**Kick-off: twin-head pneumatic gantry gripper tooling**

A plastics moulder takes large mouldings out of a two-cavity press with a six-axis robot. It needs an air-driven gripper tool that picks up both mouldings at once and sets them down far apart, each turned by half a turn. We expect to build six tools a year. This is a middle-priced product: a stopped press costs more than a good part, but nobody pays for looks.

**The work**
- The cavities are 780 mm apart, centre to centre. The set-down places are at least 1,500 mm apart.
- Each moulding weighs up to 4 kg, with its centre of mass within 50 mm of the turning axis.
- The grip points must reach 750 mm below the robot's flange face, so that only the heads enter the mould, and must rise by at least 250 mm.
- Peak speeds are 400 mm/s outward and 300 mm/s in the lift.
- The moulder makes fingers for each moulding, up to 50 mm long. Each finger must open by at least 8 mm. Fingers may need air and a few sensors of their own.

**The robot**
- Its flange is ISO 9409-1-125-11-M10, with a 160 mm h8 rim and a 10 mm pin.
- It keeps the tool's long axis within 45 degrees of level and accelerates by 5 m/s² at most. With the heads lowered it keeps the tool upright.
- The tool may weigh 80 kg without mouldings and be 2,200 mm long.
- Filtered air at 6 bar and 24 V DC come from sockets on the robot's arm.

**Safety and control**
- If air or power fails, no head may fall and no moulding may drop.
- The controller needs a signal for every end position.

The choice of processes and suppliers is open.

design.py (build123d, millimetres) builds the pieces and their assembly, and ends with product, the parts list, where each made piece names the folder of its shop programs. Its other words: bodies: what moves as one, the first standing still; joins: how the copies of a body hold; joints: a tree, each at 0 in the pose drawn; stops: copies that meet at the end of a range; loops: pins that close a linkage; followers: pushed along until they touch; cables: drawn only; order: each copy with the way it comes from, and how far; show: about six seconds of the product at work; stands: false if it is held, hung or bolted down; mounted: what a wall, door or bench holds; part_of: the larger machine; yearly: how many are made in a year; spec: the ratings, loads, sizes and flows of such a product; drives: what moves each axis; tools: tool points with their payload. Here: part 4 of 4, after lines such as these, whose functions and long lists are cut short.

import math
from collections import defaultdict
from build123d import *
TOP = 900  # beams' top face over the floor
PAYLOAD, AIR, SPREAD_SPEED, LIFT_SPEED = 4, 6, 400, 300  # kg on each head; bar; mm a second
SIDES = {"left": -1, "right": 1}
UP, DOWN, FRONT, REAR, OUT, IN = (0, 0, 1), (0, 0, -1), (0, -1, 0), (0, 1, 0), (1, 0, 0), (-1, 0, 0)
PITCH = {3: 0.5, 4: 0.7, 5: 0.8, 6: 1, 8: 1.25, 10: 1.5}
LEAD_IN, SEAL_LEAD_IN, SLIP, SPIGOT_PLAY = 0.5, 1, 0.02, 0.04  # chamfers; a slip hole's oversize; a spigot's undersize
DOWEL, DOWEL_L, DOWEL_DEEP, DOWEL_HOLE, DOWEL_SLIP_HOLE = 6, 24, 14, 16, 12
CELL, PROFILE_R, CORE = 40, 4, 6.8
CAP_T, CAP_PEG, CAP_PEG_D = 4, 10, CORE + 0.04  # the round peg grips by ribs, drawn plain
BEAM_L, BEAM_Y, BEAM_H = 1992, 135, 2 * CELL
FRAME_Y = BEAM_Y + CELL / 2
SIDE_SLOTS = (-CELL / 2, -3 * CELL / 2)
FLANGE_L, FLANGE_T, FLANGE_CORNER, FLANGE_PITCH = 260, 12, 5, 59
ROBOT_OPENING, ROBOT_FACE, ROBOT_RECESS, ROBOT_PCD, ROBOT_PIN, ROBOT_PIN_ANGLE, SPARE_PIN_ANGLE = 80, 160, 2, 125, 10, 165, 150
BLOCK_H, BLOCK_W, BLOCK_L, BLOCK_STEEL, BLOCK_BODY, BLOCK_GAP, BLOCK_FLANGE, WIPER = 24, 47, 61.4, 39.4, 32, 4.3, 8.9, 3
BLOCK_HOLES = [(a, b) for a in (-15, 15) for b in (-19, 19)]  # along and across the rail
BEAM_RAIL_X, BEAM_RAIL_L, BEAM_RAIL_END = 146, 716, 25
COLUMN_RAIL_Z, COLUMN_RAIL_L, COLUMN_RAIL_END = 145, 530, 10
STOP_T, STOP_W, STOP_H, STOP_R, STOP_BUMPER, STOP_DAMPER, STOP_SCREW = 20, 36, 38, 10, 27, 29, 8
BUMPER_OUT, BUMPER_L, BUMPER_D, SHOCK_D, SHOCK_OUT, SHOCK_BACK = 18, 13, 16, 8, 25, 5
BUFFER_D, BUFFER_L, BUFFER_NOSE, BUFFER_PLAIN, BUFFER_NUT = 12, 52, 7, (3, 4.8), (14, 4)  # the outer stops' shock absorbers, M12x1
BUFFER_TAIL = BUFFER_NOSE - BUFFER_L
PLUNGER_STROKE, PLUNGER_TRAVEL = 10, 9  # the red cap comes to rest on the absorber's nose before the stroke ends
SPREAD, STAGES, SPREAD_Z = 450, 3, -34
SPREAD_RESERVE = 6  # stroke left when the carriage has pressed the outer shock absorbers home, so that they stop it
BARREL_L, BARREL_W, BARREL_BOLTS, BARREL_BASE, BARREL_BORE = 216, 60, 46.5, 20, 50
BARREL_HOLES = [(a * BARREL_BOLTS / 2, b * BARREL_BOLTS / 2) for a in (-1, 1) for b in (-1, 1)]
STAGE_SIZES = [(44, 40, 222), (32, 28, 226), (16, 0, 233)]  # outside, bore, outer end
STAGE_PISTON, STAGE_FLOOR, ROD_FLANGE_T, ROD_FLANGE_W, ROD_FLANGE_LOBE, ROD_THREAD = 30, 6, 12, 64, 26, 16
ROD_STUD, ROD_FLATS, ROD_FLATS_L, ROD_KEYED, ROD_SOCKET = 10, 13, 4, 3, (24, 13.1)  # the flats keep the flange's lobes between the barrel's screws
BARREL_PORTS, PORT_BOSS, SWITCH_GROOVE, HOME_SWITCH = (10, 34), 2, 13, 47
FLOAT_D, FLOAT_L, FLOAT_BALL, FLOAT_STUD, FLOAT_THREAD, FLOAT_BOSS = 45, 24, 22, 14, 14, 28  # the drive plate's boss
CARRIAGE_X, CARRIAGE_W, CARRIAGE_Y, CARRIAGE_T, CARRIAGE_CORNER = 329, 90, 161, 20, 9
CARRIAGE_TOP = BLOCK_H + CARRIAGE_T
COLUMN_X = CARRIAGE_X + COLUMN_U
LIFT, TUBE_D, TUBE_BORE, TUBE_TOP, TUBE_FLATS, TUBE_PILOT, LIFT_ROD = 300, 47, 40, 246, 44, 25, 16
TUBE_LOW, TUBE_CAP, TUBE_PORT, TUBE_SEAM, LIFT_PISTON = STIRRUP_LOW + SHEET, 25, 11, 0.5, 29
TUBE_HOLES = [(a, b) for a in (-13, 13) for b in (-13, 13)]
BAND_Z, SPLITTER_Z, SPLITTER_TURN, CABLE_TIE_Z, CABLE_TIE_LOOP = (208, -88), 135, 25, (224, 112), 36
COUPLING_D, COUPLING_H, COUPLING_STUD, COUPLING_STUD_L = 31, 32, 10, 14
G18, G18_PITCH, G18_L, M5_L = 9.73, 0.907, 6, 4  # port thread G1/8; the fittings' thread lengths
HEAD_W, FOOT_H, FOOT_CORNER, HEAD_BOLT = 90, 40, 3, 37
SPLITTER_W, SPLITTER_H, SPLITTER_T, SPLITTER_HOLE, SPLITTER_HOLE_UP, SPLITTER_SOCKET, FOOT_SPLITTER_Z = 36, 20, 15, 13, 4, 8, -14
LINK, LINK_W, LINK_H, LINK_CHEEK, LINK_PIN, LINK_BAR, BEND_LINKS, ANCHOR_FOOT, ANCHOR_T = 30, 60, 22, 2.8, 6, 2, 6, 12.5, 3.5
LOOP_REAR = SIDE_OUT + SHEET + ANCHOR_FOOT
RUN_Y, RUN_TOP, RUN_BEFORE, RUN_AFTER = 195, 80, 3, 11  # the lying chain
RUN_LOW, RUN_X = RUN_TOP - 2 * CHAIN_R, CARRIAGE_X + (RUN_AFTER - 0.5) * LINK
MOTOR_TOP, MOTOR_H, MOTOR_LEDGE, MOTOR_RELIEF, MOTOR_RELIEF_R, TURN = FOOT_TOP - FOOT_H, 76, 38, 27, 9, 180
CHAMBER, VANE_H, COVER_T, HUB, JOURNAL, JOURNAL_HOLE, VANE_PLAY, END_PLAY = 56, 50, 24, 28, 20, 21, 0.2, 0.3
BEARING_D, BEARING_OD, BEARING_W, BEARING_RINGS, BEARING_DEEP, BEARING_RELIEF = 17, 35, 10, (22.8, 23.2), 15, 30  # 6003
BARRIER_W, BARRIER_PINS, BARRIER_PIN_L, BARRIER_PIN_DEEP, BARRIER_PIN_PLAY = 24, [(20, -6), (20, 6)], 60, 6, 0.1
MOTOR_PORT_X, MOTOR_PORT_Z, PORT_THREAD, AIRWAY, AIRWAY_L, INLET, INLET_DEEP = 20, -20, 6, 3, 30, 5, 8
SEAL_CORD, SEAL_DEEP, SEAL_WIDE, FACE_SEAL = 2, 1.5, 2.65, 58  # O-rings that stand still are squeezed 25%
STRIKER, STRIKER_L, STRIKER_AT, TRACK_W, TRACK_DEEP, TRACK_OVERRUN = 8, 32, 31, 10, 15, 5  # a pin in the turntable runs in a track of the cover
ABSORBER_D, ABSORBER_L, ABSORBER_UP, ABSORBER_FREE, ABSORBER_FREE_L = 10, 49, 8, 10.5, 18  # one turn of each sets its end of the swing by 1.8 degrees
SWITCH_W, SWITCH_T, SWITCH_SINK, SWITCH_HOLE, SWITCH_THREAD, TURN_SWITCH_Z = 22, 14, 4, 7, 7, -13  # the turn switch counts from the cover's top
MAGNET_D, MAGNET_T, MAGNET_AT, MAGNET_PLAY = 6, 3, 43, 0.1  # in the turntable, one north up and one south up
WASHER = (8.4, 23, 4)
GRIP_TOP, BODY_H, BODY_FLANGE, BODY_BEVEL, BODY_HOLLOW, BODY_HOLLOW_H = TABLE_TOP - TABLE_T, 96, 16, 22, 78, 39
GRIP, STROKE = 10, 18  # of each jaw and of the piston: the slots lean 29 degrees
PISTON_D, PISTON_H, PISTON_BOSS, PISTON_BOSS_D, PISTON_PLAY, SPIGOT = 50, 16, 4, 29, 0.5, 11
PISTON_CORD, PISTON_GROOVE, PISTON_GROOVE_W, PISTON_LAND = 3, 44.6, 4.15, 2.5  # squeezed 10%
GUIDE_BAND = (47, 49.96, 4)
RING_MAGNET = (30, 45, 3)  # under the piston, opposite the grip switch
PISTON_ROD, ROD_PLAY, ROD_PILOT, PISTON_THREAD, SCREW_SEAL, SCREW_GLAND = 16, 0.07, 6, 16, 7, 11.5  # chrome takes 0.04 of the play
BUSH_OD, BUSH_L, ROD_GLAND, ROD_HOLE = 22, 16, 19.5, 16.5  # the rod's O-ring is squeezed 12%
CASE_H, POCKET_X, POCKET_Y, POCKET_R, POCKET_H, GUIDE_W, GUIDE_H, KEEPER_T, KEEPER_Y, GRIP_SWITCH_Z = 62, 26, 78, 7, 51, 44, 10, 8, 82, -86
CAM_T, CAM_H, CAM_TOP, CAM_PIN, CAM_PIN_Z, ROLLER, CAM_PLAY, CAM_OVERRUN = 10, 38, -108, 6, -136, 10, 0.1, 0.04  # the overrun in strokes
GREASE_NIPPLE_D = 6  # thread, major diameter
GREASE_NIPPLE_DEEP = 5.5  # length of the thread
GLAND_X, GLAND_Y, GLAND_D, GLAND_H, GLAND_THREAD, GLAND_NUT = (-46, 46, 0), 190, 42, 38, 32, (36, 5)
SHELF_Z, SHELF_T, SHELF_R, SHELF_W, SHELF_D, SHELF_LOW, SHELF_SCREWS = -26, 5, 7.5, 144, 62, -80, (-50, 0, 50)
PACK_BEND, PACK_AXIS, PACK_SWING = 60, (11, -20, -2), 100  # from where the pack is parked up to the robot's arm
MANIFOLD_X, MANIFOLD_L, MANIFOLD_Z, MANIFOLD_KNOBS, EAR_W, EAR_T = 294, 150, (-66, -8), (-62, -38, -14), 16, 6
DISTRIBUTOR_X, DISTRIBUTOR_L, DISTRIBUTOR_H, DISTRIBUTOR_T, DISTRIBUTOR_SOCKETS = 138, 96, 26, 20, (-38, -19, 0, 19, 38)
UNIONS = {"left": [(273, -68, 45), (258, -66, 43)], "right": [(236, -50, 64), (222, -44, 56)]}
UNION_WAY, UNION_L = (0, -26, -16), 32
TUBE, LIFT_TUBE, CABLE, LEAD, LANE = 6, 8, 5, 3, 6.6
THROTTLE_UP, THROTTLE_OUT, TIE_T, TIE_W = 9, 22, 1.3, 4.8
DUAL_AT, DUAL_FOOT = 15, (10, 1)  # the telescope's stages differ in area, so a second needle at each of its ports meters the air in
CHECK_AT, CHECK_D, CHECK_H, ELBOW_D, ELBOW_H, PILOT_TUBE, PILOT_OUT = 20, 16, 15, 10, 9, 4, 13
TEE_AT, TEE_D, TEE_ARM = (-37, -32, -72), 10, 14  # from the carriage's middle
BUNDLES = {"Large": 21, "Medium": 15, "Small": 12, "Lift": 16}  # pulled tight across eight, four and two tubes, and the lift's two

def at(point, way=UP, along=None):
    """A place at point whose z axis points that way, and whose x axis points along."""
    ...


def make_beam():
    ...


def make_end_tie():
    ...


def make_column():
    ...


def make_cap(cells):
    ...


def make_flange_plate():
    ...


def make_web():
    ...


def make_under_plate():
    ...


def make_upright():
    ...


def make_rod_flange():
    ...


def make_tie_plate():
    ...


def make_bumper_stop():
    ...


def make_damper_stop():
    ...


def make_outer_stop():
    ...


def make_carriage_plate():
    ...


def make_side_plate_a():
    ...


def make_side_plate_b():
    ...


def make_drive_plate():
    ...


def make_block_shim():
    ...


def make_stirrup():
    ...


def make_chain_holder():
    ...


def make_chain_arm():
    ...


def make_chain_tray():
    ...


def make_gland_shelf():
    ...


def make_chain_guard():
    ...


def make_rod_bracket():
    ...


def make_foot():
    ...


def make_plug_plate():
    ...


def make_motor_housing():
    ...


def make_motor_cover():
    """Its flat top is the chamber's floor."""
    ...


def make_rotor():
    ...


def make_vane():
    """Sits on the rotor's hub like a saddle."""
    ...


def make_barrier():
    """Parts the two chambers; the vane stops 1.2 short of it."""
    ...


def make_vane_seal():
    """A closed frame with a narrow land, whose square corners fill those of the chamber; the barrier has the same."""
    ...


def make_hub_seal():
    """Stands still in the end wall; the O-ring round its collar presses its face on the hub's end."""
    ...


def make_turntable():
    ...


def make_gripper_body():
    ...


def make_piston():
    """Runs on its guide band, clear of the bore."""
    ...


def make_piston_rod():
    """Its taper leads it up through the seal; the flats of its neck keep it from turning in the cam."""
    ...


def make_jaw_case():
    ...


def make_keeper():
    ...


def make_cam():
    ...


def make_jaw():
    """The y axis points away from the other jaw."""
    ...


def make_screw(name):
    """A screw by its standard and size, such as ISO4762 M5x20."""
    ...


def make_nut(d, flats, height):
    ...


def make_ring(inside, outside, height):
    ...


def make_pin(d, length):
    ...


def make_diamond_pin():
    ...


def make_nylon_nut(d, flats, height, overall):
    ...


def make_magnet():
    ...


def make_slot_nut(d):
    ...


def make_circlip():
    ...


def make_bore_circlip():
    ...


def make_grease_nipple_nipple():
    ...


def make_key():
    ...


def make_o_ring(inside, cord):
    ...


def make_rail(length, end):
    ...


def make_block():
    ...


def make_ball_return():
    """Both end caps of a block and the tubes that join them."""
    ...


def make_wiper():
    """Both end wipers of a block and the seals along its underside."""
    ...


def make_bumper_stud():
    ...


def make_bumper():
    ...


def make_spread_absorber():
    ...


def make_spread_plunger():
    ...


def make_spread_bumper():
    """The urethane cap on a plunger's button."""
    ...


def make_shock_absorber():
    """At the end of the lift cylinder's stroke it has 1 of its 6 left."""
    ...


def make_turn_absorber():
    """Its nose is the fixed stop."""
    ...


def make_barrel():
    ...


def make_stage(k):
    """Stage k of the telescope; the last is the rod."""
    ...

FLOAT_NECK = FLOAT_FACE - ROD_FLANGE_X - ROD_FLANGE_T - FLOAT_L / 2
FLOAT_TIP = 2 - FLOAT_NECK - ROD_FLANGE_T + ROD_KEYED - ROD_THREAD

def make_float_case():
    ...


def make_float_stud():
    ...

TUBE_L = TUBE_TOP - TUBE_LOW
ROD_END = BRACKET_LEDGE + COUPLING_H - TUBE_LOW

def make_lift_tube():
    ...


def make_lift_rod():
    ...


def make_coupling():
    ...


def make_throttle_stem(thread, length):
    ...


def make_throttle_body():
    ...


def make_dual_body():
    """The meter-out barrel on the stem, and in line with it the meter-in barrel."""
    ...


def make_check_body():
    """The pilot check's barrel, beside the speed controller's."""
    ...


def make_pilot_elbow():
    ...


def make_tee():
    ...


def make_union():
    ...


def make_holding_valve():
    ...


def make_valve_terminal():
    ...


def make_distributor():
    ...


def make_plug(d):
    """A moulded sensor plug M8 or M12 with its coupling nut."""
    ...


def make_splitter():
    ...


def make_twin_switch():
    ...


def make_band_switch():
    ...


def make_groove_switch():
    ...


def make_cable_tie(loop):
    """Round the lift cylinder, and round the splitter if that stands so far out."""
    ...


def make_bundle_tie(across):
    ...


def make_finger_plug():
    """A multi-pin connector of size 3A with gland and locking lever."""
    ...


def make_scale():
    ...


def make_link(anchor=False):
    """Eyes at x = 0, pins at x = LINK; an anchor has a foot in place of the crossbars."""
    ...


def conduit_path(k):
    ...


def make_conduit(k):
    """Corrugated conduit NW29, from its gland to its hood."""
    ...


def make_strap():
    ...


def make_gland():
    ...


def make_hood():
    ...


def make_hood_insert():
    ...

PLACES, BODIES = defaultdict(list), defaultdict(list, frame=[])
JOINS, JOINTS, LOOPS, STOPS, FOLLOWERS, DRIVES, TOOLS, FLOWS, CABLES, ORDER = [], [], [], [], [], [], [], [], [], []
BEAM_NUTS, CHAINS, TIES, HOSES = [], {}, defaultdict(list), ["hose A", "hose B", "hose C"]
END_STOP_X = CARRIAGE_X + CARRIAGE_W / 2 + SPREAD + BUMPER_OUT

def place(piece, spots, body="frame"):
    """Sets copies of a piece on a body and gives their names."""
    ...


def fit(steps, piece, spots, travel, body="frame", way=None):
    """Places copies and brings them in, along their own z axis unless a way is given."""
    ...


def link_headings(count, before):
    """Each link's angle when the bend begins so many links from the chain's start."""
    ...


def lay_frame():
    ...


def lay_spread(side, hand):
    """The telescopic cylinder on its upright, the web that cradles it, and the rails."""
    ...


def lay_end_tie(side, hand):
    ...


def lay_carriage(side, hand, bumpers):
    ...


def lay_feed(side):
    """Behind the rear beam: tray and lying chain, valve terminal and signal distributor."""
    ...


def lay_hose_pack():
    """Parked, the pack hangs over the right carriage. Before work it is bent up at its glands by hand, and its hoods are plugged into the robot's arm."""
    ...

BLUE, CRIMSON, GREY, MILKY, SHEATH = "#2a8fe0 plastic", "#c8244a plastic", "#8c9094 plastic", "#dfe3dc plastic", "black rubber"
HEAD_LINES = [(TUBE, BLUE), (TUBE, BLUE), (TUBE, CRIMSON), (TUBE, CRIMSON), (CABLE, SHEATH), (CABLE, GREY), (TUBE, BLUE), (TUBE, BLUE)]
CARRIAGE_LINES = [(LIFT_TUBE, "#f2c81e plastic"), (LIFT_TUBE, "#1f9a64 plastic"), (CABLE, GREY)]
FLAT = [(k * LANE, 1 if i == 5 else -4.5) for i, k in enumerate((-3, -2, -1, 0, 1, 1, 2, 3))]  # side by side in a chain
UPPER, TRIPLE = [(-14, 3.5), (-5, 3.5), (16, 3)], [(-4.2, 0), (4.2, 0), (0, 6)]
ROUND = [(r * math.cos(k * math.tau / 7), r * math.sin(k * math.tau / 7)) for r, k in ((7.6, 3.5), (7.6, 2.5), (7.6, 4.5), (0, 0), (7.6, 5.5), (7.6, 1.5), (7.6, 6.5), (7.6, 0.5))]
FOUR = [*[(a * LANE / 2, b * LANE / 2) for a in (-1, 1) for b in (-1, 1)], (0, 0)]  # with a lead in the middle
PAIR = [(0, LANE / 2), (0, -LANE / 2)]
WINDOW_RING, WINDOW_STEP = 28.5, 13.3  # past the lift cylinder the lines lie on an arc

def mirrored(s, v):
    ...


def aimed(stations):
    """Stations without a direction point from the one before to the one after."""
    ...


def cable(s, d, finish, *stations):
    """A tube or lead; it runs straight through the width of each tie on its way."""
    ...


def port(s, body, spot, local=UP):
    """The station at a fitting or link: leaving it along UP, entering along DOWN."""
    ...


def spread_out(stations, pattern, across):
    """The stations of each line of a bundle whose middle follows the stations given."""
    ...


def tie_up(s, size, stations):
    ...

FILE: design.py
def wire_frame(s, ports, home, sockets):
    """From the hoods to valve terminal and distributor, and on to the spread cylinder."""
    f, low, deep = "frame", MANIFOLD_Z[0], MANIFOLD_Z[0] - 30
    feeds = [(2, s * 5, LIFT_TUBE, "black plastic", (MANIFOLD_X - 22, GLAND_Y, low)), (s > 0, s * 5, LIFT_TUBE, SHEATH, (MANIFOLD_X - 22, GLAND_Y - 14, low)),
             (s > 0, -s * 5, LIFT_TUBE, SHEATH, (DISTRIBUTOR_X, FRAME_Y + 12, SIDE_SLOTS[0] - DISTRIBUTOR_H / 2))]
    for (k, shift, d, finish, end), drop in zip(feeds, (deep, deep, deep + 12)):
        path = conduit_path(k)
        inside = [(f if i < 2 else HOSES[k], path @ (i / 16), -(path % (i / 16))) for i in range(17)]
        inside = [(body, mirrored(s, tuple(spot)), mirrored(s, tuple(way))) for body, spot, way in spread_out(inside, [(shift, 0)], OUT)[0][::-1]]
        x = inside[-1][1].X
        cable(s, d, finish, *inside, (f, (x, GLAND_Y, SHELF_Z - 20), DOWN), (f, (x + 40, end[1] / 2 + GLAND_Y / 2 + 4, drop), OUT), (f, (end[0] - 34, end[1] + 4, drop), OUT), (f, end, UP))
    for k, outlet in enumerate(ports):
        x, y = abs(outlet.position.X), RUN_Y + 20 - 12 * k
        cable(s, TUBE, BLUE, (f, (MANIFOLD_X + 20, y, low), DOWN), (f, (MANIFOLD_X - 14, y, deep - 12), IN), (f, (x + 60, y, deep - 12), IN), (f, (x, BEAM_Y, deep - 4), FRONT), port(s, f, outlet, DOWN))
    start, plugs = port(s, f, home * Pos(0, 0, 2))[1], [port(s, f, socket, DOWN) for socket in sockets]
    plug = plugs[0][1]
    cable(s, LEAD, SHEATH, (f, start + Vector(13, 0, 0), OUT), (f, start + Vector(26, 8, -2)), (f, (88, FRAME_Y - CELL - 8, -BEAM_H - 5), REAR), (f, (92, FRAME_Y + 4, -BEAM_H - 5), REAR),
          (f, (plug.X, plug.Y + 8, -58)), (f, (plug.X, plug.Y + 20, -34), UP), plugs[0])
    plug, x, slot = plugs[1][1], FLANGE_L / 2 + 8, (FRAME_Y - CELL + 7, SIDE_SLOTS[0])  # the stop switch's lead lies in the rear beam's inner slot
    tail = END_STOP_X - BUFFER_TAIL
    cable(s, LEAD, SHEATH, (f, (tail, BEAM_Y, STOP_BUMPER), OUT), (f, (tail + 18, BEAM_Y - 10, 18)), (f, (tail + 22, slot[0] - 12, -2)),
          (f, (tail + 8, slot[0] - 10, slot[1]), (-1, 0.3, 0)), (f, (tail - 18, *slot), IN), (f, (x + 44, *slot), IN), (f, (x + 12, slot[0] - 12, slot[1]), (-1, -0.4, 0)),
          (f, (x, slot[0] - 16, -6), UP), (f, (x, slot[0] - 5, 4), REAR), (f, (x, FRAME_Y, 4), REAR), (f, (plug.X + 8, plug.Y + 5, 6), REAR), (f, (plug.X + 3, plug.Y + 22, -8), DOWN), plugs[1])


def wire_head(s, side, lines, ports, leads):
    """Below the guard the lines part: to the foot's plugs, round the head to the motor, and in a loop clear of the jaws to the gripper."""
    c, h = f"{side} column", f"{side} head"

    def near(body, x, y, z, *way):
        return body, (COLUMN_X + x, s * y, z), *[(a, s * b, e) for a, b, e in way]

    neck = aimed([near(c, 64, 12, -460, (0, 0.45 if s > 0 else 0.1, -1))] if s > 0 else [near(c, 60, 34, -460, (-0.1, 0.35, -1))])
    tie_up(s, "Large", neck)
    lines = [line + more for line, more in zip(lines, spread_out(neck, ROUND, IN))]
    cable(s, *HEAD_LINES[4], *lines[4][:-1], port(s, c, leads[0], DOWN))
    cable(s, *HEAD_LINES[5], *lines[5], near(c, 40, 60, -510), near(c, -10, 74, -505), near(c, -56, 56, -512), port(s, c, leads[3], DOWN))

    swing = aimed([near(c, 38, 56, -526, (-0.6, 0.4, -1)), near(c, -14, 74, -606), near(c, -58, 68, -685), near(c, -95, 5, -728), near(c, -58, -68, -736, (0.8, -0.6, 0.05))])
    tie_up(s, "Small", swing[1:])
    blue, red = spread_out(swing, PAIR, IN)[::s]
    cable(s, *HEAD_LINES[0], *lines[0], *blue, near(c, 4, -82, -705), near(c, 20, -66, -650), port(s, c, ports[0], DOWN))
    cable(s, *HEAD_LINES[2], *lines[2], *red, near(c, 22, -86, -716), near(c, 58, -56, -660), near(c, 72, -6, -610), near(c, 68, 38, -582), port(s, c, ports[1], DOWN))

    bottom = BUNDLES["Medium"] / 2 + TIE_T - TOP
    drop = aimed([near(c, 56, 58, -540, (-0.15, 0.4, -1)), near(c, 22, 96, -650), near(c, -22, 96, -770), near(c, -62, 56, -862), near(c, -75, -10, bottom, (0.25, -1, 0)), near(c, -36, -68, -880, (0.85, -0.5, 0.15))])
    tie_up(s, "Medium", drop[1:])
    *tubes, lead = spread_out(drop, FOUR, IN)
    for k, tube, socket in zip((1, 3, 6, 7), tubes, ports[2:]):
        y = s * socket.position.Y
        cable(s, *HEAD_LINES[k], *lines[k], *tube, near(h, 30, y / 3 - 70, -864), near(h, 60, y - 12, -826), port(s, h, socket, DOWN))
    cable(s, LEAD, GREY, port(s, c, leads[1]), near(c, HEAD_W / 2 + 7, 0, MOTOR_TOP - MOTOR_H + TURN_SWITCH_Z + SWITCH_W / 2, DOWN))
    cable(s, LEAD, SHEATH, port(s, c, leads[2]), near(c, 55, 22, -600), near(c, 48, 78, -606), *lead[1:3], near(c, -40, 66, -850), near(h, -56, 16, -840),
          near(h, -HEAD_W / 2 - 7, 0, GRIP_TOP + GRIP_SWITCH_Z - SWITCH_W / 2, UP))


def wire_lift(s, side, lines, ports, leads):
    """Over the cylinder's shoulder to the unions, on to both ports, and the switches' leads."""
    c = f"{side} carriage"

    def near(u, y, z, *way):
        return c, (CARRIAGE_X + u, y, z), *way

    rise = aimed([near(-48, 172, 98, (-0.4, -0.8, 0.45)), near(-28, 122, 135), near(-10, 88, 185, (0.45, -0.55, 0.7))])
    tie_up(s, "Large", rise[1:2])
    lines = [line + more for line, more in zip(lines, spread_out(rise, TRIPLE, IN))]
    arch = [near(10, 40, 250), near(24, 0, 254), near(16, -28, 222)] if side == "left" else [near(14, 40, 232), near(31, 0, 236), near(20, -28, 216)]
    cable(s, *CARRIAGE_LINES[2], *lines[2], *arch, port(s, c, leads[0], DOWN))
    over = [near(24, 32, 216, (0.35, -0.9, 0.05)), near(32, -12, 198), near(22, -46, 160), near(8, -52, 108), near(-36, -40, 84, (-1, 0.1, -0.4))]
    tee = at(mirrored(s, near(*TEE_AT)[1]), REAR, DOWN)  # the top line pilots the check in the bottom port
    ORDER.append({"put": place("Pilot tee", [tee], c), "path": [[0, -40, 0], [0, 0, -100]]})
    inlet, outlet = [port(s, c, tee * Pos(0, 0, z)) for z in (-TEE_ARM, TEE_ARM)]
    cable(s, PILOT_TUBE, MILKY, port(s, c, tee * at((TEE_ARM, 0, 0), OUT)), port(s, c, ports[2], DOWN))
    tails = [[near(-50, -82, -62), inlet, outlet, near(-36, -8, -71), near(-32, 8, -62), near(-28, 20, -36), near(-25, 14, 5, UP), near(-25, 14, 60, UP), near(-29, 10, 150), port(s, c, ports[0], DOWN)],
             [near(-60, -82, -62), near(-48, -34, -70, (0.15, 1, 0)), near(-38, -5, -80), port(s, c, ports[1], DOWN)]]
    tie_up(s, "Lift", aimed(over)[2:4])
    for k, line in enumerate(spread_out(over, [(0, -4.2), (0, 4.2)], OUT)):
        union = at(mirrored(s, UNIONS[side][k]), UNION_WAY)
        fit(ORDER, "Union", [union], 20, c, UP)
        mouth = port(s, c, union)
        approach = [(c, mouth[1] + Vector(18, 16, 17))] if side == "right" else []
        cable(s, *CARRIAGE_LINES[k], *lines[k], *line[:4 + len(approach)], *approach, mouth, port(s, c, union * Pos(0, 0, UNION_L / 2)))
        cable(s, TUBE, MILKY, port(s, c, union * Pos(0, 0, UNION_L / 2)), port(s, c, union * Pos(0, 0, UNION_L)), near(-58 - 8 * k, -104, -10), *tails[k])
    inner, outer = leads[1:][::s]
    cable(s, LEAD, GREY, port(s, c, outer), near(6, -32, 72), near(-16, -28, 90), near(-20, -26, 130), near(0, -TUBE_D / 2 - 2.5, BAND_Z[0] - 22, UP))
    cable(s, LEAD, MILKY, port(s, c, inner), near(-18, -48, 66), near(-42, -90, 58), near(-49, -106, 30), near(-49, -96, -20), near(-40, -80, -64), near(-10, -58, -80),
          near(0, -TUBE_D / 2 - 7, BAND_Z[1], REAR))

def wire_side(side, run, loop, sockets):
    """Through the lying chain to the carriage; the head's lines go on through its window and the upright chain."""
    s, c = SIDES[side], f"{side} carriage"
    run = [port(s, body, spot * Pos(LINK / 2, 0, 0), OUT) for body, spot in run]
    loop = [port(s, body, spot * Pos(LINK / 2, 0, 0), IN) for body, spot in loop[::-1]]
    lines = spread_out([("frame", (MANIFOLD_X + MANIFOLD_L / 2, RUN_Y, RUN_LOW), OUT), *run], FLAT + UPPER, REAR)
    for k, (line, socket) in enumerate(zip((lines[10], lines[4], lines[5]), sockets[2:])):
        start, y = port(s, "frame", socket), RUN_Y + 54 - 6 * k
        line[:1] = [start, ("frame", (start[1].X + 26, y, SIDE_SLOTS[0]), OUT), ("frame", (MANIFOLD_X + MANIFOLD_L, y, RUN_LOW), OUT)]

    bow = aimed([(c, (262, 182, 78), (-0.8, -0.6, 0)), (c, (247, 146, 82)), (c, (263, 100, 93)), (c, (296, 50, 80), (0.6, -0.6, -0.5))])
    under = aimed([(c, (CARRIAGE_X, 42, -42), (0, 0.6, -0.8)), (c, (CARRIAGE_X + 10, 74, -66)), (c, (CARRIAGE_X + 60, LOOP_REAR + 2, -66), OUT), (c, (CARRIAGE_X + 108, LOOP_REAR + 2, -38), (0.6, 0, 0.8))])
    tie_up(s, "Large", [*bow[1:], under[2]])
    angles = [math.radians(90 + WINDOW_STEP * (k - 3.5)) for k in range(len(FLAT))]
    window = [[(c, (CARRIAGE_X + WINDOW_RING * math.cos(a), WINDOW_RING * math.sin(a), z), DOWN) for z in (CARRIAGE_TOP - 4, BLOCK_H - 10)] for a in angles]
    parts = (lines, spread_out(bow, ROUND, REAR), window, spread_out(under, ROUND, IN), spread_out(loop, FLAT, IN))
    return [sum(pieces, []) for pieces in zip(*parts)], lines[len(FLAT):]


lay_frame()
for side, sign in SIDES.items():
    hand = Rot(0, 0, 0 if sign > 0 else 180)
    end_bumpers, spread_ports, home_switch = lay_spread(side, hand)
    loop_chain, lift_ports, lift_leads, head_ports, head_leads = lay_carriage(side, hand, end_bumpers)
    lay_end_tie(side, hand)
    run_chain, sockets = lay_feed(side)
    head_lines, carriage_lines = wire_side(side, run_chain, loop_chain, sockets)
    wire_frame(sign, spread_ports, home_switch, sockets)
    wire_lift(sign, side, carriage_lines, lift_ports, lift_leads)
    wire_head(sign, side, head_lines, head_ports, head_leads)
lay_hose_pack()


# The work, once the hose pack is up: take two mouldings, lift them, spread and turn them, set them down; the columns travel raised

def pose(spread, lift, turn):
    move = {}
    for side in SIDES:
        move |= {f"{side} spread": spread, f"{side} lift": lift, f"{side} turn": turn}
        for name, travel in ((f"{side} run", spread), (f"{side} loop", -lift)):
            count, before = CHAINS[name]
            turns = [now - drawn for now, drawn in zip(link_headings(count, before + travel / 2 / LINK), link_headings(count, before))]
            move |= {f"{name} {k}": round(turns[k] - turns[k - 1], 2) for k in range(2, count - 2)}
    return move


def stroke(start, end):
    frames, speed = max(abs(b - a) for a, b in zip(start[:2], end[:2])) // LINK, LIFT_SPEED if start[0] == end[0] else SPREAD_SPEED
    return [{"move": pose(*[a + (b - a) * k / frames for a, b in zip(start, end)]), "seconds": LINK / speed, "steady": True} for k in range(1, frames + 1)]


def grip(travel):
    return [{"move": {f"{side} grip": travel for side in SIDES}, "seconds": 0.3}]


PICK, RAISE, CARRY, SET_DOWN = (0, 0, 0), (0, LIFT, 0), (SPREAD, LIFT, TURN), (SPREAD, 0, TURN)
SHOW = [{"move": dict.fromkeys(HOSES, PACK_SWING), "seconds": 1}]
SHOW += grip(STROKE) + stroke(PICK, RAISE) + stroke(RAISE, CARRY) + stroke(CARRY, SET_DOWN) + grip(0) + stroke(SET_DOWN, CARRY) + stroke(CARRY, RAISE) + stroke(RAISE, PICK)


# Pieces

def made(folder, finish="aluminium", material="aluminium 6061-T6"):
    return {"folder": folder, "material": material, "finish": finish}


def sheet_metal(folder):
    return made(folder, "stainless steel", "stainless steel 304")


def bought(name, material, finish, grams, *threads, **more):
    return {"bought": name, "material": material, "finish": finish, "grams": grams, **({"threads": list(threads)} if threads else {}), **more}


def thread(d, pitch, start, end, male=False):
    return {"male": male, "d": d, "pitch": pitch, "from": list(start), "to": list(end)}


def axial(d, pitch, start, end, male=False):
    return thread(d, pitch, (0, 0, start), (0, 0, end), male)


def fastener(name):
    kind, size = name.lower().removeprefix("black ").split()[0], name.split()[-1]
    standard = {"cap": "ISO4762", "countersunk": "ISO10642", "button": "ISO7380", "set": "ISO4026"}[kind]
    return {"bought": f"{standard} {size}", "finish": "blackened steel" if name.startswith(("Black", "Set")) else "zinc steel"}


BLACK, STEEL, RED, PLASTIC = "black anodised", "steel C45", "#d0423a plastic", "black plastic"
TELESCOPE = f"telescopic air cylinder, non-rotating, 3 stages, bore 50, rod 16, stroke {SPREAD + SPREAD_RESERVE}, double acting, cushioned, magnet on the last stage"
ROUND_CYLINDER = "round air cylinder 40 x 300, double acting, cushioned, magnetic piston, 754 N at 6 bar"
RUNNER, FLOATING, HOOD = "runner block 15, flanged, 11.4 kN", "floating joint M10x1.25 to M14x1.5", "plug hood with conduit fitting NW29 and modular insert"
PILOT_CHECK = "speed controller G1/8 with pilot check valve, meter-out, tube 6, pilot port M5"
DUAL_THROTTLE = "dual speed controller G1/8, meter-in and meter-out, tube 6"
SPREAD_ABSORBER = f"hydraulic shock absorber M12x1 with urethane stop cap, stroke {PLUNGER_STROKE}, 9 J a stroke, for 10 to 35 kg"
STOP_SWITCH = f"{SPREAD_ABSORBER}, built-in end switch 24 V and two-core lead"
BUFFER_THREAD = axial(BUFFER_D, 1, BUFFER_NOSE - BUFFER_PLAIN[0], BUFFER_TAIL + BUFFER_PLAIN[1], True)
SPLITTER_THREADS = [thread(12, 1, (0, SPLITTER_H / 2, SPLITTER_T / 2), (0, SPLITTER_H / 2 - 8, SPLITTER_T / 2)),
                    *[thread(8, 1, (x, -SPLITTER_H / 2, SPLITTER_T / 2), (x, 8 - SPLITTER_H / 2, SPLITTER_T / 2)) for x in (-SPLITTER_SOCKET, SPLITTER_SOCKET)]]
PIECES = {
    "Beam": made("beam", material="aluminium 6063-T6"),
    "Column": made("column", material="aluminium 6063-T6"),
    "End tie": made("end_tie", BLACK, "aluminium 6063-T6"),
    **{name: made(name.lower().replace(" ", "_")) for name in (
        "Flange plate", "Web", "Under plate", "Upright", "Rod flange", "Carriage plate", "Side plate A", "Side plate B", "Drive plate", "Rod bracket", "Foot")},
    **{name: made(name.lower().replace(" ", "_"), BLACK) for name in (
        "Tie plate", "Motor housing", "Motor cover", "Turntable", "Gripper body", "Jaw case", "Keeper")},
    **{name: sheet_metal(name.lower().replace(" ", "_")) for name in ("Stirrup", "Chain holder", "Chain guard", "Plug plate", "Block shim")},
    **{name: made(name.lower().replace(" ", "_"), material="aluminium 5052-H32") for name in ("Chain arm", "Chain tray", "Gland shelf")},
    **{name: made(name.lower().replace(" ", "_"), BLACK) | {"threads": [thread(d, 1, (0, y, 0), (0, y, -STOP_T))]}
       for name, d, y in (("Bumper stop", 6, STOP_BUMPER), ("Damper stop", SHOCK_D, STOP_DAMPER))},
    "Rotor": made("rotor", "nickel steel", STEEL),
    "Vane": made("vane"),
    "Barrier": made("barrier", "white plastic", "acetal (POM)"),
    **{name: made("vane_seal", "black rubber", "rubber NBR") for name in ("Vane seal", "Barrier seal")},
    "Hub seal": made("hub_seal", "white plastic", "PTFE"),
    "Piston": made("piston"),
    "Piston rod": made("piston_rod", "chrome", STEEL),
    "Cam": made("cam", "blackened steel", "alloy steel 42CrMo4"),
    "Jaw": made("jaw", "blackened steel", STEEL),
    "Outer stop": made("outer_stop", BLACK) | {"threads": [thread(BUFFER_D, 1, (0, STOP_BUMPER, 0), (0, STOP_BUMPER, -STOP_T))]},
    **{name: fastener(name) for name in PLACES if " screw " in name},
    **{f"Slot nut M{d}": bought(f"T-slot nut for profile, slot 8, M{d}, drop-in with ball, steel", "mild steel", "zinc steel", 14, axial(d, PITCH[d], 1.2, -6.4)) for d in (4, 5, 6, 8)},
    "Nylon nut M4": {"bought": "ISO10511 M4"},
    "Nylon nut M6": {"bought": "ISO7040 M6"},
    "Lock nut M6": {"bought": "ISO4035 M6"},
    "Lock nut M8": {"bought": "ISO4035 M8x1"},
    "Lock nut M10x1": {"bought": "ISO4035 M10x1"},
    "Lock nut M10": {"bought": "ISO4035 M10x1.25"},
    "Lock nut M12x1": bought("shock absorber lock nut M12x1, 14 across flats, 4 high", "steel", "zinc steel", 2, axial(BUFFER_D, 1, 0, BUFFER_NUT[1])),
    "Heavy washer": bought("heavy washer DIN 6340 M8, 23 x 4, hardened", STEEL, "blackened steel", 11),
    "Dowel 6x24": {"bought": "ISO2338 6x24"},
    "Diamond pin": bought("hardened diamond locating pin 6 x 24, shank m6, head g6", "bearing steel", "ground steel", 5),
    "Cam pin": bought("hardened dowel pin, 6 h6 x 24", "bearing steel", "ground steel", 5),
    "Cam roller": bought("hardened bush DIN 179 A, bore 6 F7, 10 across, 10 long", "bearing steel", "ground steel", 4),
    "Striker": bought("hardened dowel pin ISO 8734, 8 m6 x 32", "bearing steel", "ground steel", 12),
    "Rod bush": bought("sintered bush 16 x 22 x 16, oil-filled", "sintered bronze", "bronze", 19),
    "Guide band": bought("piston guide strip 4 x 1.5, PTFE with bronze, cut to bore 50", "PTFE", "#7a5a3a plastic", 3, flexible=True),
    "Grease nipple": bought("grease nipple M6, DIN 71412 A, straight", "zinc steel", "zinc steel", 3.1, axial(GREASE_NIPPLE_D, 1, -GREASE_NIPPLE_DEEP, 0, True)),
    "Barrier pin": bought("hardened dowel pin ISO 8734, 6 m6 x 60", "bearing steel", "ground steel", 13),
    "Magnet": {"bought": f"MAGNET {MAGNET_D}x{MAGNET_T}"},
    "Ring magnet": bought("neodymium ring magnet 45 x 30 x 3, magnetised along its axis", "steel", "nickel", 20),
    "Circlip": bought("shaft circlip DIN 471 17 x 1, groove 16.2 x 1.1", "spring steel", "blackened spring steel", 1),
    "Bore circlip": bought("bore circlip DIN 472 35 x 1.5, groove 37 x 1.6", "spring steel", "blackened spring steel", 4),
    "Key": bought("parallel key DIN6885 A 5 x 5 x 18, steel C45", STEEL, "bright steel", 3),
    "Bearing inner ring": {"bought": "BEARING 6003"},
    "Bearing outer ring": {"bought": "BEARING 6003"},
    **{name: {"bought": "ORING " + name.split()[1], "material": "rubber NBR"} for name in PLACES if name.startswith("O-ring")},
    "Cap 40x80": bought("profile end cap 40 x 80", "PA6", RED, 14),
    "Cap 40x40": bought("profile end cap 40 x 40", "PA6", RED, 7),
    "Scale": bought("self-adhesive steel scale tape, 13 wide", "spring steel", "white paint", 20),
    "Beam rail": bought(f"profile rail 15, {BEAM_RAIL_L} long", "bearing steel", "ground steel", 1040),
    "Column rail": bought(f"profile rail 15, {COLUMN_RAIL_L} long", "bearing steel", "ground steel", 770),
    "Runner block": bought(RUNNER, "bearing steel", "ground steel", 160, *[thread(5, 0.8, (a, b, BLOCK_H), (a, b, BLOCK_H - BLOCK_FLANGE)) for a, b in BLOCK_HOLES]),
    "Ball return": bought(RUNNER, "acetal (POM)", "#2f8f5f plastic", 8),
    "Wiper": bought(RUNNER, "acetal (POM)", RED, 2),
    "Bumper stud": bought("stop bolt M6 with urethane bumper", "mild steel", "zinc steel", 9, axial(6, 1, BUMPER_OUT - BUMPER_L, -STOP_T - 8, True)),
    "Bumper": bought("stop bolt M6 with urethane bumper", "TPU", RED, 2),
    "Spread absorber": bought(SPREAD_ABSORBER, "steel", "blackened steel", 31, BUFFER_THREAD),
    "Spread plunger": bought(SPREAD_ABSORBER, "steel", "chrome", 3.5),
    "Spread bumper": bought(SPREAD_ABSORBER, "TPU", RED, 2),
    "Switch absorber": bought(STOP_SWITCH, "steel", "blackened steel", 33, BUFFER_THREAD),
    "Switch plunger": bought(STOP_SWITCH, "steel", "chrome", 3.5),
    "Switch bumper": bought(STOP_SWITCH, "TPU", RED, 2),
    "Shock absorber": bought("hydraulic shock absorber M8x1, stroke 6, 4 J a stroke", "steel", "nickel steel", 16, axial(SHOCK_D, 1, SHOCK_OUT - 11, -STOP_T - SHOCK_BACK, True)),
    "Turn absorber": bought("hydraulic shock absorber M10x1 with fixed stop, stroke 7, 6 J a stroke", "steel", "nickel steel", 25, axial(ABSORBER_D, 1, 5, ABSORBER_L, True)),
    "Spread barrel": bought(TELESCOPE, "aluminium", "aluminium", 950, *[thread(8, 1.25, (x, y, BARREL_L), (x, y, BARREL_L - 16)) for x, y in BARREL_HOLES],
                            *[thread(G18, G18_PITCH, (0, -BARREL_W / 2 - PORT_BOSS, z), (0, G18_L + 0.5 - BARREL_W / 2 - PORT_BOSS, z)) for z in BARREL_PORTS]),
    "Spread outer stage": bought(TELESCOPE, "aluminium", "aluminium", 220),
    "Spread inner stage": bought(TELESCOPE, "aluminium", "aluminium", 160),
    "Spread rod": bought(TELESCOPE, "steel", "chrome", 380, axial(ROD_STUD, 1.25, STAGE_SIZES[-1][2], STAGE_SIZES[-1][2] - ROD_THREAD)),
    "Floating joint stud": bought(FLOATING, "steel", "blackened steel", 130, axial(ROD_STUD, 1.25, -FLOAT_NECK, FLOAT_TIP, True)),
    "Floating joint case": bought(FLOATING, "steel", "blackened steel", 200, axial(FLOAT_STUD, 1.5, FLOAT_L / 2, FLOAT_L / 2 + FLOAT_THREAD, True)),
    "Lift tube": bought(ROUND_CYLINDER, "aluminium", "#b4b6b8 paint", 620, *[thread(6, 1, (x, y, 0), (x, y, 12)) for x, y in TUBE_HOLES],
                        *[thread(G18, G18_PITCH, (-TUBE_FLATS / 2, 0, z), (7 - TUBE_FLATS / 2, 0, z)) for z in (TUBE_PORT, TUBE_L - TUBE_PORT)]),
    "Lift rod": bought(ROUND_CYLINDER, "steel", "chrome", 660, axial(FLOAT_STUD, 1.5, ROD_END, ROD_END - FLOAT_THREAD, True)),
    "Rod coupling": bought("compact floating coupling M14x1.5 to M10x1.25", "steel", "blackened steel", 120,
                           axial(FLOAT_STUD, 1.5, COUPLING_H, COUPLING_H - ROD_THREAD), axial(COUPLING_STUD, 1.25, 0, -COUPLING_STUD_L, True)),
    "Cylinder throttle stem": bought("speed controller G1/8, meter-out, tube 6", "brass", "nickel", 14, axial(G18, G18_PITCH, 0, -G18_L, True)),
    "Cylinder throttle body": bought("speed controller G1/8, meter-out, tube 6", "PBT", PLASTIC, 4),
    "Dual throttle stem": bought(DUAL_THROTTLE, "brass", "nickel", 14, axial(G18, G18_PITCH, 0, -G18_L, True)),
    "Dual throttle body": bought(DUAL_THROTTLE, "PBT", PLASTIC, 7),
    "Dual throttle needle": bought(DUAL_THROTTLE, "brass", "nickel", 10),
    "Check throttle stem": bought(PILOT_CHECK, "brass", "nickel", 14, axial(G18, G18_PITCH, 0, -G18_L, True)),
    "Check throttle body": bought(PILOT_CHECK, "PBT", PLASTIC, 4),
    "Check valve body": bought(PILOT_CHECK, "PBT", PLASTIC, 12, thread(5, 0.8, (CHECK_AT, 0, CHECK_H), (CHECK_AT, 0, CHECK_H - PORT_THREAD))),
    "Pilot elbow": bought("swivelling push-in elbow M5, tube 4", "brass", "nickel", 6, axial(5, 0.8, 0, -M5_L, True)),
    "Pilot tee": bought("push-in tee, tube 6, branch tube 4", "PBT", PLASTIC, 5),
    "Motor throttle stem": bought("speed controller M5, meter-out, tube 6", "brass", "nickel", 10, axial(5, 0.8, 0, -M5_L, True)),
    "Motor throttle body": bought("speed controller M5, meter-out, tube 6", "PBT", PLASTIC, 4),
    "Holding valve": bought("pressure-holding valve block, twin pilot check, with port gaskets and two self-sealing outlets for the fingers", "aluminium", "aluminium", 240),
    "Valve terminal": bought("valve terminal of plastic cassettes 10 wide on a rail, 24 V, coils 1 W: soft-start dump valve, three 5/3 exhaust-centre and two 5/3 closed-centre valves, three regulators", "PBT", "#3a3c40 plastic", 850),
    "Distributor": bought("sensor distributor, 3 x M12 of 5 poles and 2 x M12 of 8 poles, 24 V 2 A", "PBT", PLASTIC, 120,
                          *[thread(12, 1, (x, SIDE_SLOTS[0], DISTRIBUTOR_T), (x, SIDE_SLOTS[0], DISTRIBUTOR_T - 9)) for x in DISTRIBUTOR_SOCKETS]),
    "Plug M12": bought("moulded sensor plug M12, 5 poles", "PVC", PLASTIC, 12, axial(12, 1, 0, -7, True)),
    "Plug M12 8-pole": bought("moulded sensor plug M12, 8 poles", "PVC", PLASTIC, 12, axial(12, 1, 0, -7, True)),
    "Plug M8": bought("moulded sensor plug M8, 4 poles", "PVC", PLASTIC, 5, axial(8, 1, 0, -7, True)),
    "Lift splitter": bought("Y splitter M12 to 2 x M8", "PVC", "#f08a1c plastic", 16, *SPLITTER_THREADS),
    "Foot splitter": bought("sensor box, 2 x M8 of 4 poles to M12 of 8 poles, two signals a socket", "PVC", PLASTIC, 16, *SPLITTER_THREADS),
    "Twin switch": bought("teachable magnetic position sensor, two switch points, 24 V 100 mA", "PBT", "#8a8c8e plastic", 15),
    "Band switch": bought("reed switch 24 V 40 mA with band clip 47 and two-core lead", "stainless steel", "stainless steel", 12),
    "Groove switch": bought("reed switch 24 V 40 mA with groove clip and two-core lead", "PBT", PLASTIC, 3),
    "Finger plug": bought("multi-pin socket, size 3A, 8 poles, 24 V", "zinc", "#9aa0a6 paint", 90),
    "Cylinder tie": bought("black nylon tie, 4.8 wide, 200 long", "pa66", PLASTIC, 1.5, flexible=True),
    "Splitter tie": bought("black nylon tie, 4.8 wide, 250 long", "pa66", PLASTIC, 1.8, flexible=True),
    **{f"{size} bundle tie": bought("black nylon tie, 4.8 wide, 120 long", "pa66", PLASTIC, 0.8, flexible=True) for size in BUNDLES},
    "Union": bought("straight push-in union, tube 8 to tube 6", "PBT", PLASTIC, 6),
    "Chain link": bought("drag chain link, 48 x 18 inside, pitch 30, radius 58", "PA6-GF30", PLASTIC, 12),
    "Chain anchor": bought("drag chain end bracket, 48 x 18 inside", "PA6-GF30", PLASTIC, 16),
    "Conduit gland": bought("conduit fitting NW29, M32x1.5", "PA6", PLASTIC, 35, axial(GLAND_THREAD, 1.5, -GLAND_H, -GLAND_H - 12, True)),
    "Gland nut": bought("lock nut M32x1.5", "brass", "nickel", 14, axial(GLAND_THREAD, 1.5, 0, GLAND_NUT[1])),
    **{f"Conduit {letter}": bought("corrugated polyurethane conduit NW29", "TPU", PLASTIC, 130) for letter in "ABC"},
    "Hood": bought(HOOD, "PA6-GF30", PLASTIC, 220),
    "Hood insert": bought(HOOD, "PC", "#c8ccc0 plastic", 40),
    "Strap": bought("hook-and-loop strap, 28 wide", "fabric", "black fabric", 12),
}


def copies(piece, shape=None):
    """Every copy of a piece; a screw's shape follows from its name."""
    shape = shape or make_screw(PIECES[piece]["bought"])
    return [spot * shape for spot in PLACES[piece]]


if __name__ == "__main__":
    assembly = Compound(children=[
        *copies("Beam", make_beam()),  # Beam
        *copies("Column", make_column()),  # Column
        *copies("End tie", make_end_tie()),  # End tie
        *copies("Flange plate", make_flange_plate()),  # Flange plate
        *copies("Web", make_web()),  # Web
        *copies("Under plate", make_under_plate()),  # Under plate
        *copies("Upright", make_upright()),  # Upright
        *copies("Rod flange", make_rod_flange()),  # Rod flange
        *copies("Carriage plate", make_carriage_plate()),  # Carriage plate
        *copies("Side plate A", make_side_plate_a()),  # Side plate A
        *copies("Side plate B", make_side_plate_b()),  # Side plate B
        *copies("Drive plate", make_drive_plate()),  # Drive plate
        *copies("Rod bracket", make_rod_bracket()),  # Rod bracket
        *copies("Foot", make_foot()),  # Foot
        *copies("Tie plate", make_tie_plate()),  # Tie plate
        *copies("Motor housing", make_motor_housing()),  # Motor housing
        *copies("Motor cover", make_motor_cover()),  # Motor cover
        *copies("Turntable", make_turntable()),  # Turntable
        *copies("Gripper body", make_gripper_body()),  # Gripper body
        *copies("Jaw case", make_jaw_case()),  # Jaw case
        *copies("Keeper", make_keeper()),  # Keeper
        *copies("Stirrup", make_stirrup()),  # Stirrup
        *copies("Chain holder", make_chain_holder()),  # Chain holder
        *copies("Chain arm", make_chain_arm()),  # Chain arm
        *copies("Chain tray", make_chain_tray()),  # Chain tray
        *copies("Gland shelf", make_gland_shelf()),  # Gland shelf
        *copies("Chain guard", make_chain_guard()),  # Chain guard
        *copies("Plug plate", make_plug_plate()),  # Plug plate
        *copies("Block shim", make_block_shim()),  # Block shim
        *copies("Bumper stop", make_bumper_stop()),  # Bumper stop
        *copies("Damper stop", make_damper_stop()),  # Damper stop
        *copies("Outer stop", make_outer_stop()),  # Outer stop
        *copies("Rotor", make_rotor()),  # Rotor
        *copies("Vane", make_vane()),  # Vane
        *copies("Barrier", make_barrier()),  # Barrier
        *copies("Vane seal", make_vane_seal()),  # Vane seal
        *copies("Barrier seal", make_vane_seal()),  # Barrier seal
        *copies("Hub seal", make_hub_seal()),  # Hub seal
        *copies("Piston", make_piston()),  # Piston
        *copies("Piston rod", make_piston_rod()),  # Piston rod
        *copies("Cam", make_cam()),  # Cam
        *copies("Jaw", make_jaw()),  # Jaw
        *copies("Countersunk screw M8x22"),  # Countersunk screw M8x22
        *copies("Cap screw M6x20"),  # Cap screw M6x20
        *copies("Black cap screw M8x25"),  # Black cap screw M8x25
        *copies("Cap screw M8x18"),  # Cap screw M8x18
        *copies("Countersunk screw M6x25"),  # Countersunk screw M6x25
        *copies("Cap screw M4x20"),  # Cap screw M4x20
        *copies("Set screw M5x12"),  # Set screw M5x12
        *copies("Cap screw M5x12"),  # Cap screw M5x12
        *copies("Cap screw M8x25"),  # Cap screw M8x25
        *copies("Cap screw M5x16"),  # Cap screw M5x16
        *copies("Black cap screw M6x16"),  # Black cap screw M6x16
        *copies("Black cap screw M8x16"),  # Black cap screw M8x16
        *copies("Cap screw M8x35"),  # Cap screw M8x35
        *copies("Cap screw M5x30"),  # Cap screw M5x30
        *copies("Cap screw M6x80"),  # Cap screw M6x80
        *copies("Cap screw M8x20"),  # Cap screw M8x20
        *copies("Cap screw M3x16"),  # Cap screw M3x16
        *copies("Cap screw M6x25"),  # Cap screw M6x25
        *copies("Black cap screw M5x80"),  # Black cap screw M5x80
        *copies("Black cap screw M6x25"),  # Black cap screw M6x25
        *copies("Cap screw M4x40"),  # Cap screw M4x40
        *copies("Black cap screw M6x18"),  # Black cap screw M6x18
        *copies("Black cap screw M5x12"),  # Black cap screw M5x12
        *copies("Cap screw M3x6"),  # Cap screw M3x6
        *copies("Cap screw M3x20"),  # Cap screw M3x20
        *copies("Cap screw M6x12"),  # Cap screw M6x12
        *copies("Button screw M6x12"),  # Button screw M6x12
        *copies("Cap screw M6x16"),  # Cap screw M6x16
        *copies("Countersunk screw M4x12"),  # Countersunk screw M4x12
        *copies("Cap screw M5x20"),  # Cap screw M5x20
        *copies("Countersunk screw M5x16"),  # Countersunk screw M5x16
        *copies("Cap screw M8x16"),  # Cap screw M8x16
        *copies("Slot nut M4", make_slot_nut(4)),  # Slot nut M4
        *copies("Slot nut M5", make_slot_nut(5)),  # Slot nut M5
        *copies("Slot nut M6", make_slot_nut(6)),  # Slot nut M6
        *copies("Slot nut M8", make_slot_nut(8)),  # Slot nut M8
        *copies("Nylon nut M4", make_nylon_nut(4, 7, 3.2, 5)),  # Nylon nut M4
        *copies("Nylon nut M6", make_nylon_nut(6, 10, 5.2, 7)),  # Nylon nut M6
        *copies("Lock nut M6", make_nut(6, 10, 3)),  # Lock nut M6
        *copies("Lock nut M8", make_nut(SHOCK_D, 13, 4)),  # Lock nut M8
        *copies("Lock nut M10", make_nut(COUPLING_STUD, 16, 5)),  # Lock nut M10
        *copies("Lock nut M10x1", make_nut(ABSORBER_D, 16, 5)),  # Lock nut M10x1
        *copies("Lock nut M12x1", make_nut(BUFFER_D, *BUFFER_NUT)),  # Lock nut M12x1
        *copies("Heavy washer", make_ring(*WASHER)),  # Heavy washer
        *copies("Dowel 6x24", make_pin(DOWEL, DOWEL_L)),  # Dowel 6x24
        *copies("Diamond pin", make_diamond_pin()),  # Diamond pin
        *copies("Cam pin", make_pin(CAM_PIN, DOWEL_L)),  # Cam pin
        *copies("Cam roller", make_ring(CAM_PIN + 2 * SLIP, ROLLER, CAM_T)),  # Cam roller
        *copies("Striker", make_pin(STRIKER, STRIKER_L)),  # Striker
        *copies("Rod bush", make_ring(PISTON_ROD, BUSH_OD, BUSH_L)),  # Rod bush
        *copies("Guide band", make_ring(*GUIDE_BAND)),  # Guide band
        *copies("Grease nipple", make_grease_nipple_nipple()),  # Grease nipple
        *copies("Barrier pin", make_pin(DOWEL, BARRIER_PIN_L)),  # Barrier pin
        *copies("Magnet", make_magnet()),  # Magnet
        *copies("Ring magnet", make_ring(*RING_MAGNET)),  # Ring magnet
        *copies("Circlip", make_circlip()),  # Circlip
        *copies("Bore circlip", make_bore_circlip()),  # Bore circlip
        *copies("Key", make_key()),  # Key
        *copies("Bearing inner ring", make_ring(BEARING_D, BEARING_RINGS[0], BEARING_W)),  # Bearing inner ring
        *copies("Bearing outer ring", make_ring(BEARING_RINGS[1], BEARING_OD, BEARING_W)),  # Bearing outer ring
        *copies("O-ring 58x2", make_o_ring(FACE_SEAL, SEAL_CORD)),  # O-ring 58x2
        *copies("O-ring 24x2", make_o_ring(HUB - 2 * SEAL_CORD, SEAL_CORD)),  # O-ring 24x2
        *copies("O-ring 44x3", make_o_ring(PISTON_D - 2 * PISTON_CORD, PISTON_CORD)),  # O-ring 44x3
        *copies("O-ring 16x2", make_o_ring(PISTON_ROD, SEAL_CORD)),  # O-ring 16x2
        *copies("O-ring 7x2", make_o_ring(SCREW_SEAL, SEAL_CORD)),  # O-ring 7x2
        *copies("Cap 40x80", make_cap(2)),  # Cap 40x80
        *copies("Cap 40x40", make_cap(1)),  # Cap 40x40
        *copies("Scale", make_scale()),  # Scale
        *copies("Beam rail", make_rail(BEAM_RAIL_L, BEAM_RAIL_END)),  # Beam rail
        *copies("Column rail", make_rail(COLUMN_RAIL_L, COLUMN_RAIL_END)),  # Column rail
        *copies("Runner block", make_block()),  # Runner block
        *copies("Ball return", make_ball_return()),  # Ball return
        *copies("Wiper", make_wiper()),  # Wiper
        *copies("Bumper stud", make_bumper_stud()),  # Bumper stud
        *copies("Bumper", make_bumper()),  # Bumper
        *copies("Spread absorber", make_spread_absorber()),  # Spread absorber
        *copies("Spread plunger", make_spread_plunger()),  # Spread plunger
        *copies("Spread bumper", make_spread_bumper()),  # Spread bumper
        *copies("Switch absorber", make_spread_absorber()),  # Switch absorber
        *copies("Switch plunger", make_spread_plunger()),  # Switch plunger
        *copies("Switch bumper", make_spread_bumper()),  # Switch bumper
        *copies("Shock absorber", make_shock_absorber()),  # Shock absorber
        *copies("Turn absorber", make_turn_absorber()),  # Turn absorber
        *copies("Spread barrel", make_barrel()),  # Spread barrel
        *copies("Spread outer stage", make_stage(0)),  # Spread outer stage
        *copies("Spread inner stage", make_stage(1)),  # Spread inner stage
        *copies("Spread rod", make_stage(2)),  # Spread rod
        *copies("Floating joint stud", make_float_stud()),  # Floating joint stud
        *copies("Floating joint case", make_float_case()),  # Floating joint case
        *copies("Lift tube", make_lift_tube()),  # Lift tube
        *copies("Lift rod", make_lift_rod()),  # Lift rod
        *copies("Rod coupling", make_coupling()),  # Rod coupling
        *copies("Cylinder throttle stem", make_throttle_stem(G18, G18_L)),  # Cylinder throttle stem
        *copies("Cylinder throttle body", make_throttle_body()),  # Cylinder throttle body
        *copies("Dual throttle stem", make_throttle_stem(G18, G18_L)),  # Dual throttle stem

        *copies("Dual throttle body", make_dual_body()),  # Dual throttle body
        *copies("Dual throttle needle", make_throttle_stem(*DUAL_FOOT)),  # Dual throttle needle
        *copies("Check throttle stem", make_throttle_stem(G18, G18_L)),  # Check throttle stem
        *copies("Check throttle body", make_throttle_body()),  # Check throttle body
        *copies("Check valve body", make_check_body()),  # Check valve body
        *copies("Pilot elbow", make_pilot_elbow()),  # Pilot elbow
        *copies("Pilot tee", make_tee()),  # Pilot tee
        *copies("Motor throttle stem", make_throttle_stem(5, M5_L)),  # Motor throttle stem
        *copies("Motor throttle body", make_throttle_body()),  # Motor throttle body
        *copies("Holding valve", make_holding_valve()),  # Holding valve
        *copies("Valve terminal", make_valve_terminal()),  # Valve terminal
        *copies("Distributor", make_distributor()),  # Distributor
        *copies("Plug M12", make_plug(12)),  # Plug M12
        *copies("Plug M12 8-pole", make_plug(12)),  # Plug M12 8-pole
        *copies("Plug M8", make_plug(8)),  # Plug M8
        *copies("Lift splitter", make_splitter()),  # Lift splitter
        *copies("Foot splitter", make_splitter()),  # Foot splitter
        *copies("Twin switch", make_twin_switch()),  # Twin switch
        *copies("Band switch", make_band_switch()),  # Band switch
        *copies("Groove switch", make_groove_switch()),  # Groove switch
        *copies("Finger plug", make_finger_plug()),  # Finger plug
        *copies("Cylinder tie", make_cable_tie(0)),  # Cylinder tie
        *copies("Splitter tie", make_cable_tie(CABLE_TIE_LOOP)),  # Splitter tie
        *copies("Large bundle tie", make_bundle_tie(BUNDLES["Large"])),  # Large bundle tie
        *copies("Medium bundle tie", make_bundle_tie(BUNDLES["Medium"])),  # Medium bundle tie
        *copies("Small bundle tie", make_bundle_tie(BUNDLES["Small"])),  # Small bundle tie
        *copies("Lift bundle tie", make_bundle_tie(BUNDLES["Lift"])),  # Lift bundle tie
        *copies("Union", make_union()),  # Union
        *copies("Chain link", make_link()),  # Chain link
        *copies("Chain anchor", make_link(anchor=True)),  # Chain anchor
        *copies("Conduit gland", make_gland()),  # Conduit gland
        *copies("Gland nut", make_nut(GLAND_THREAD, *GLAND_NUT)),  # Gland nut
        *copies("Conduit A", make_conduit(0)),  # Conduit A
        *copies("Conduit B", make_conduit(1)),  # Conduit B
        *copies("Conduit C", make_conduit(2)),  # Conduit C
        *copies("Hood", make_hood()),  # Hood
        *copies("Hood insert", make_hood_insert()),  # Hood insert
        *copies("Strap", make_strap()),  # Strap
    ])

product = {
    "name": "Twin-head pneumatic gantry gripper tooling",
    "yearly": 6,
    "pieces": PIECES,
    "bodies": dict(BODIES),
    "joins": JOINS,
    "joints": JOINTS,
    "loops": LOOPS,
    "stops": STOPS,
    "followers": FOLLOWERS,
    "drives": DRIVES,
    "tools": TOOLS,
    # Supplies, all fused in the robot and led through the hoods:
    #   Air, 6 bar, 400 l/min: conduit C, one tube 8 to each valve terminal's soft-start dump valve.
    #   24 V 0.5 A for the valves: conduits A (left) and B (right), one cable to each terminal, eleven coils of 1 W a side from the robot's outputs.
    #   24 V 2 A for the sensors: conduits A and B, one cable to each distributor and back to the robot's inputs.
    # Each side: valve 1 (closed centre), spread cylinder, two blue tubes under the rear beam; valve 2 (exhaust centre), lift cylinder, yellow and
    #   green tubes; valve 3 (closed centre), vane motor, blue and red; valves 4 and 5 (exhaust centre), gripper and fingers, four tubes to the
    #   holding valve, which leads valve 5 on to its two outlets.
    #   Socket 1, the spread's groove switch; 2, its stop switch; 3, lift splitter and both band switches. Socket 4 has 8 poles: supply and the four
    #   signals of turn and grip, from the foot splitter. Socket 5 has 8 poles: supply and six signals of the finger plug; the fingers bring their own lead.
    # The robot's stop circuit cuts the valves' 24 V. That dumps the supply and vents the pilot lines: the check in each lift cylinder's bottom port
    #   shuts, so that the column stays or rises and never falls, and the holding valve keeps the grip. Spread and turn stop on their closed centres.
    "cables": CABLES,
    "order": ORDER,
    "show": SHOW,
    "stands": False,
    "mounted": ["Flange plate-1"],
    "part_of": "six-axis handling robot",
    "spec": {"size": [BEAM_L + 2 * CAP_T, None, None], "volts": 24,
             "grams": 69000,
             "flows": FLOWS,
             "loads": [{"in": f"{piece}-{k}", "bar": AIR} for piece in ("Motor housing", "Gripper body") for k in (1, 2)],
             "mates": [["Flange plate-1", f"PCD {ROBOT_PCD}"]]},
}
